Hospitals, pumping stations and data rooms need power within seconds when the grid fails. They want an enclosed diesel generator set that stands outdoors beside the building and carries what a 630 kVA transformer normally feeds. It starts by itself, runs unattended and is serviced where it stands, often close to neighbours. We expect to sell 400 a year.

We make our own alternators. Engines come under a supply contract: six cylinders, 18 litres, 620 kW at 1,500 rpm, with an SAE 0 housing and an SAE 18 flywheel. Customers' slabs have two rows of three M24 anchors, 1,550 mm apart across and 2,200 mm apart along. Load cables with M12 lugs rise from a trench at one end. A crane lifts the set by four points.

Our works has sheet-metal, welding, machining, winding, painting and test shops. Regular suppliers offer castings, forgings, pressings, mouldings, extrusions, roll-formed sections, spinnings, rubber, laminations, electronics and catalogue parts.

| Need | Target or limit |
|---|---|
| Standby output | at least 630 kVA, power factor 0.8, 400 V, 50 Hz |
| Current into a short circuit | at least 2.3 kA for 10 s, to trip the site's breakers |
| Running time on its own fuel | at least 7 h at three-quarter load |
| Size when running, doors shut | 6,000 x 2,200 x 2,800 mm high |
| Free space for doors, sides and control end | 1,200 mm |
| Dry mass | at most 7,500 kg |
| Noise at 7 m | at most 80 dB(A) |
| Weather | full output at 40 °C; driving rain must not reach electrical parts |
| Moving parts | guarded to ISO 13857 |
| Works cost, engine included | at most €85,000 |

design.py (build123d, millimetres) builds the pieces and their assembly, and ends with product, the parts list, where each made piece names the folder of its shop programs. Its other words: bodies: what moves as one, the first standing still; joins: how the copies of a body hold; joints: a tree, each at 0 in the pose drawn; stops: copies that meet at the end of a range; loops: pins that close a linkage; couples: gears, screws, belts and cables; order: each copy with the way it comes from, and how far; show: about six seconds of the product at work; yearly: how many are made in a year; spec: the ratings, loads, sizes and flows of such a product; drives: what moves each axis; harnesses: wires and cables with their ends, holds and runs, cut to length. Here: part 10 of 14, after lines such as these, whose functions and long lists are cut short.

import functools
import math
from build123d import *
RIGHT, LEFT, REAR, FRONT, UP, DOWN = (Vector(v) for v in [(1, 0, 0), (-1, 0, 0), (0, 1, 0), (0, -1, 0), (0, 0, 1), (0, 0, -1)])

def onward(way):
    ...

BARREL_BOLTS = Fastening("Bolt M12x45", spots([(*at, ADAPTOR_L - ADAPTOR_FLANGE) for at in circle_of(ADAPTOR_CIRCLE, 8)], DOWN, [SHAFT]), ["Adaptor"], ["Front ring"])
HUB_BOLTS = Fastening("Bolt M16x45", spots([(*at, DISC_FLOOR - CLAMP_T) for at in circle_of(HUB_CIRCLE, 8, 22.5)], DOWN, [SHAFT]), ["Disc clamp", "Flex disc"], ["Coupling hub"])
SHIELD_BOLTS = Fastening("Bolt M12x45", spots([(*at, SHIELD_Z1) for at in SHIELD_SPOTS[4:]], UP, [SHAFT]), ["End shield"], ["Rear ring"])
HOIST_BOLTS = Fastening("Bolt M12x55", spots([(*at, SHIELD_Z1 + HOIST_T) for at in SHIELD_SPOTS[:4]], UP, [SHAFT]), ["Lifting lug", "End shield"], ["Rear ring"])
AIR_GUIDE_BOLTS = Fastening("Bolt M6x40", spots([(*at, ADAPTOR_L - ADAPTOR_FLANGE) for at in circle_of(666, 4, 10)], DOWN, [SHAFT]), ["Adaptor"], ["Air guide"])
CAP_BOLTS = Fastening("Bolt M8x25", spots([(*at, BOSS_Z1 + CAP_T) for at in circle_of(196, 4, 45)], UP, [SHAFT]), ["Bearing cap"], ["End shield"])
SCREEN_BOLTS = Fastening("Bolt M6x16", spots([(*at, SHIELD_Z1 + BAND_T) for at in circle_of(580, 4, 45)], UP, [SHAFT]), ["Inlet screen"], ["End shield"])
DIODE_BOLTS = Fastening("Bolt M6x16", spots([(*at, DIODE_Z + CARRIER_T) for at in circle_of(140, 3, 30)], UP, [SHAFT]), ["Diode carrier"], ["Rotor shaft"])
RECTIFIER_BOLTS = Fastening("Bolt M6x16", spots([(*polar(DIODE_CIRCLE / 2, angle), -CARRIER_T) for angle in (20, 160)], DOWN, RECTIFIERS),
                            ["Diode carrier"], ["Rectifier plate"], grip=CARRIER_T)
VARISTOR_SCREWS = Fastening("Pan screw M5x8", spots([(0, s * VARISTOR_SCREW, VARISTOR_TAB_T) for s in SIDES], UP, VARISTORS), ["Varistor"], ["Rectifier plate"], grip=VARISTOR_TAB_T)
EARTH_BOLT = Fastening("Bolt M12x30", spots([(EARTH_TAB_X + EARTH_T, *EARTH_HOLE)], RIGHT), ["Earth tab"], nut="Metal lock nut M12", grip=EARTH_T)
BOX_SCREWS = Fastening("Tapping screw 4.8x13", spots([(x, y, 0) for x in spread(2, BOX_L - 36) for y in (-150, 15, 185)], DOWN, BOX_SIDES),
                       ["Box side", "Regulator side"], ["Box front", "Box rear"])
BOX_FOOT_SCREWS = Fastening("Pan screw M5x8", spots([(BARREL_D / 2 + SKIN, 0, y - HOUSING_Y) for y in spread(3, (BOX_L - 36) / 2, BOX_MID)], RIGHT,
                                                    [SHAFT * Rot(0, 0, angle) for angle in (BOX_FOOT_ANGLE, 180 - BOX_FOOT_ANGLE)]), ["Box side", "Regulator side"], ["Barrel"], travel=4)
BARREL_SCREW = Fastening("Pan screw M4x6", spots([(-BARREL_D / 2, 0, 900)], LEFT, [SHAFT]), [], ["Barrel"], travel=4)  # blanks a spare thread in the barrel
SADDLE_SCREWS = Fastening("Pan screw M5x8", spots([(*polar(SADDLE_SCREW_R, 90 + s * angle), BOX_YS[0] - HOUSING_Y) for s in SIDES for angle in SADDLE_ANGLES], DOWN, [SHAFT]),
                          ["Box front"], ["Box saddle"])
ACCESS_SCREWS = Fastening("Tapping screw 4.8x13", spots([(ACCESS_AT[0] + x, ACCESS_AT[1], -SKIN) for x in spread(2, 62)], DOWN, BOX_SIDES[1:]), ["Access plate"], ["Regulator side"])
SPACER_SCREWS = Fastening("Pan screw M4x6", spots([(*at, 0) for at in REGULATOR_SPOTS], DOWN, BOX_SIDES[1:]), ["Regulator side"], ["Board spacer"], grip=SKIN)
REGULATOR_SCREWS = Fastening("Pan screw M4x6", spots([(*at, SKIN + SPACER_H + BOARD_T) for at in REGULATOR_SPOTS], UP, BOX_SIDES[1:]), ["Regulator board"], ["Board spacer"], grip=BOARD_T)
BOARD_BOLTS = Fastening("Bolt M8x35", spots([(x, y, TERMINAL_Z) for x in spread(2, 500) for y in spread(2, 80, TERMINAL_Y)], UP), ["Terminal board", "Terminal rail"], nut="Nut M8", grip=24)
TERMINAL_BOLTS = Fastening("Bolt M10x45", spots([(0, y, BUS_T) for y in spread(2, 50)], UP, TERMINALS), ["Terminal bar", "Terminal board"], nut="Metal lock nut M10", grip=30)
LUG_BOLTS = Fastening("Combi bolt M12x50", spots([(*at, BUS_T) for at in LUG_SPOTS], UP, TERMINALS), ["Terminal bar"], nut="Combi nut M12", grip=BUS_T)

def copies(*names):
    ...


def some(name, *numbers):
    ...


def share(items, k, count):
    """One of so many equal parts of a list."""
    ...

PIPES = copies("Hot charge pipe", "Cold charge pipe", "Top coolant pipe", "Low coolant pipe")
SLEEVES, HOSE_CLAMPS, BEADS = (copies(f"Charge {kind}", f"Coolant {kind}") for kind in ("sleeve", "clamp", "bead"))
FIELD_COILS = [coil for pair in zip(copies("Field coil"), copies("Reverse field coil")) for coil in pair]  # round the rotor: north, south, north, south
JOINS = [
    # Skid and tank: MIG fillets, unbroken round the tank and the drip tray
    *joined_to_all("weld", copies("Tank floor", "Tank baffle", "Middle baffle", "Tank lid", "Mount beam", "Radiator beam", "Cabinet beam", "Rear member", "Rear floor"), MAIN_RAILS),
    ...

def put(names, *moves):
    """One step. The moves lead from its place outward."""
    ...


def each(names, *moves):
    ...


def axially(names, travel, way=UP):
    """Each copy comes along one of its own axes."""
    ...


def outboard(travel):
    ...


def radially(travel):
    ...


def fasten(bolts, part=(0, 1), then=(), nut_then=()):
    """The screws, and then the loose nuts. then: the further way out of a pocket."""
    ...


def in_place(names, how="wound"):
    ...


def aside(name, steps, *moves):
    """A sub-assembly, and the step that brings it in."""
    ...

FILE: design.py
def alternator_order():
    poles = [*put("Rotor core-1"), *put(copies("Damper bar"), FRONT * 700), *put(copies("Damper plate")[::2], FRONT * 50), *put(copies("Damper plate")[1::2], REAR * 50),
             *put(copies("Coil support bar"), FRONT * 700), *in_place(copies("Pole liner")), *axially(copies("Pole collar"), 400, REAR), *in_place(FIELD_COILS),
             *put(copies("Wedge liner"), FRONT * 700), *put(copies("Coil wedge"), FRONT * 700)]
    rectifier = [*put("Diode carrier-1"), *put(copies("Rectifier plate"), REAR * 50), *fasten(RECTIFIER_BOLTS), *put(copies("Diode", "Varistor"), REAR * 50),
                 *fasten(VARISTOR_SCREWS)]
    rotor = [*put("Rotor shaft-1"), *aside("pole wheel", poles, FRONT * 1100), *put("Hub key-2", UP * 300), *put("Rotor fan-1", FRONT * 300),
             *put("Hub key-1", UP * 300), *put("Coupling hub-1", FRONT * 200), *aside("rectifier", rectifier, REAR * 300), *fasten(DIODE_BOLTS),
             *aside("armature", put("Exciter armature-1") + in_place(["Armature winding-1"]), REAR * 250), *put(copies("Main bearing inner", "Main bearing outer"), REAR * 100),
             *each(copies("Flex disc")[::-1] + ["Disc clamp-1"], FRONT * 50), *fasten(HUB_BOLTS)]
    shield = put("End shield-1") + aside("exciter field", put("Exciter field core-1") + in_place(copies("Exciter field coil")), FRONT * 150)
    terminals = [*put("Terminal board-1"), *put(copies("Terminal bar"), UP * 50), *fasten(TERMINAL_BOLTS), *fasten(LUG_BOLTS),
                 *put(some("Fused tap", 1, 2, 3), UP * 30)]
    regulator = [*put("Regulator side-1"), *put(some("Board spacer", 1, 2, 3, 4), LEFT * 30), *fasten(SPACER_SCREWS), *put("Regulator board-1", LEFT * 50),
                 *fasten(REGULATOR_SCREWS), *put("Access plate-1", RIGHT * 30), *fasten(ACCESS_SCREWS)]
    return [
        *put("Barrel-1"), *put("Front ring-1", FRONT * 100), *put("Rear ring-1", REAR * 100),
        *put(copies("Foot gusset"), DOWN * 250), *put(copies("Foot web"), DOWN * 250), *put(copies("Foot plate"), DOWN * 100), *put("Earth tab-1", RIGHT * 150),
        *put("Box saddle-1", UP * 100), *put("Box front-1", FRONT * 100), *fasten(SADDLE_SCREWS), *put(copies("Terminal rail"), REAR * 600), *put("Box rear-1", REAR * 150),
        *aside("stator", put("Stator core-1") + in_place(["Stator winding-1"]), FRONT * 900), *put(copies("Stator pin"), DOWN * 60),
        *put("Air guide-1", FRONT * 100), *aside("rotor", rotor, FRONT * 1100),
        *aside("end shield", shield, REAR * 250), *fasten(SHIELD_BOLTS), *put(copies("Lifting lug"), REAR * 100), *fasten(HOIST_BOLTS),
        *each(copies("Wave washer", "Bearing cap"), REAR * 50), *fasten(CAP_BOLTS), *put("Inlet screen-1", REAR * 100), *fasten(SCREEN_BOLTS),
        *put("Adaptor-1", FRONT * 350), *fasten(BARREL_BOLTS, then=radially(100)), *fasten(AIR_GUIDE_BOLTS, then=radially(120)), *fasten(EARTH_BOLT),
        *aside("terminals", terminals, UP * 350), *fasten(BOARD_BOLTS, nut_then=lambda place: [DOWN * 30, *outboard(200)(place)]),
        *aside("regulator", regulator, RIGHT * 150), *fasten(BOX_SCREWS, (1, 2)), *fasten(BOX_FOOT_SCREWS, (1, 2)), *fasten(BARREL_SCREW),
    ]


def hose_order(k, way):
    """A pipe goes into its sleeve on the engine; the sleeve for the cooling pack follows."""
    def sleeve_on(n, out):
        return aside(f"sleeve {n + 1}", [*put(SLEEVES[n]), *axially([HOSE_CLAMPS[2 * n]], 50, DOWN), *axially([HOSE_CLAMPS[2 * n + 1]], 50)], out * 60)

    moves = -onward(way) * 60, (UP, RIGHT, UP, LEFT)[k] * 400
    bosses = [boss for boss, host, _ in JOINS if host == PIPES[k] and boss in copies("Pipe boss")]
    steps = aside(f"pipe {k + 1}", put(PIPES[k]) + axially(bosses + share(BEADS, k, len(PIPES)), 30), *moves)
    return [*sleeve_on(2 * k + 1, -onward(way)), *steps, *sleeve_on(2 * k, FRONT)]
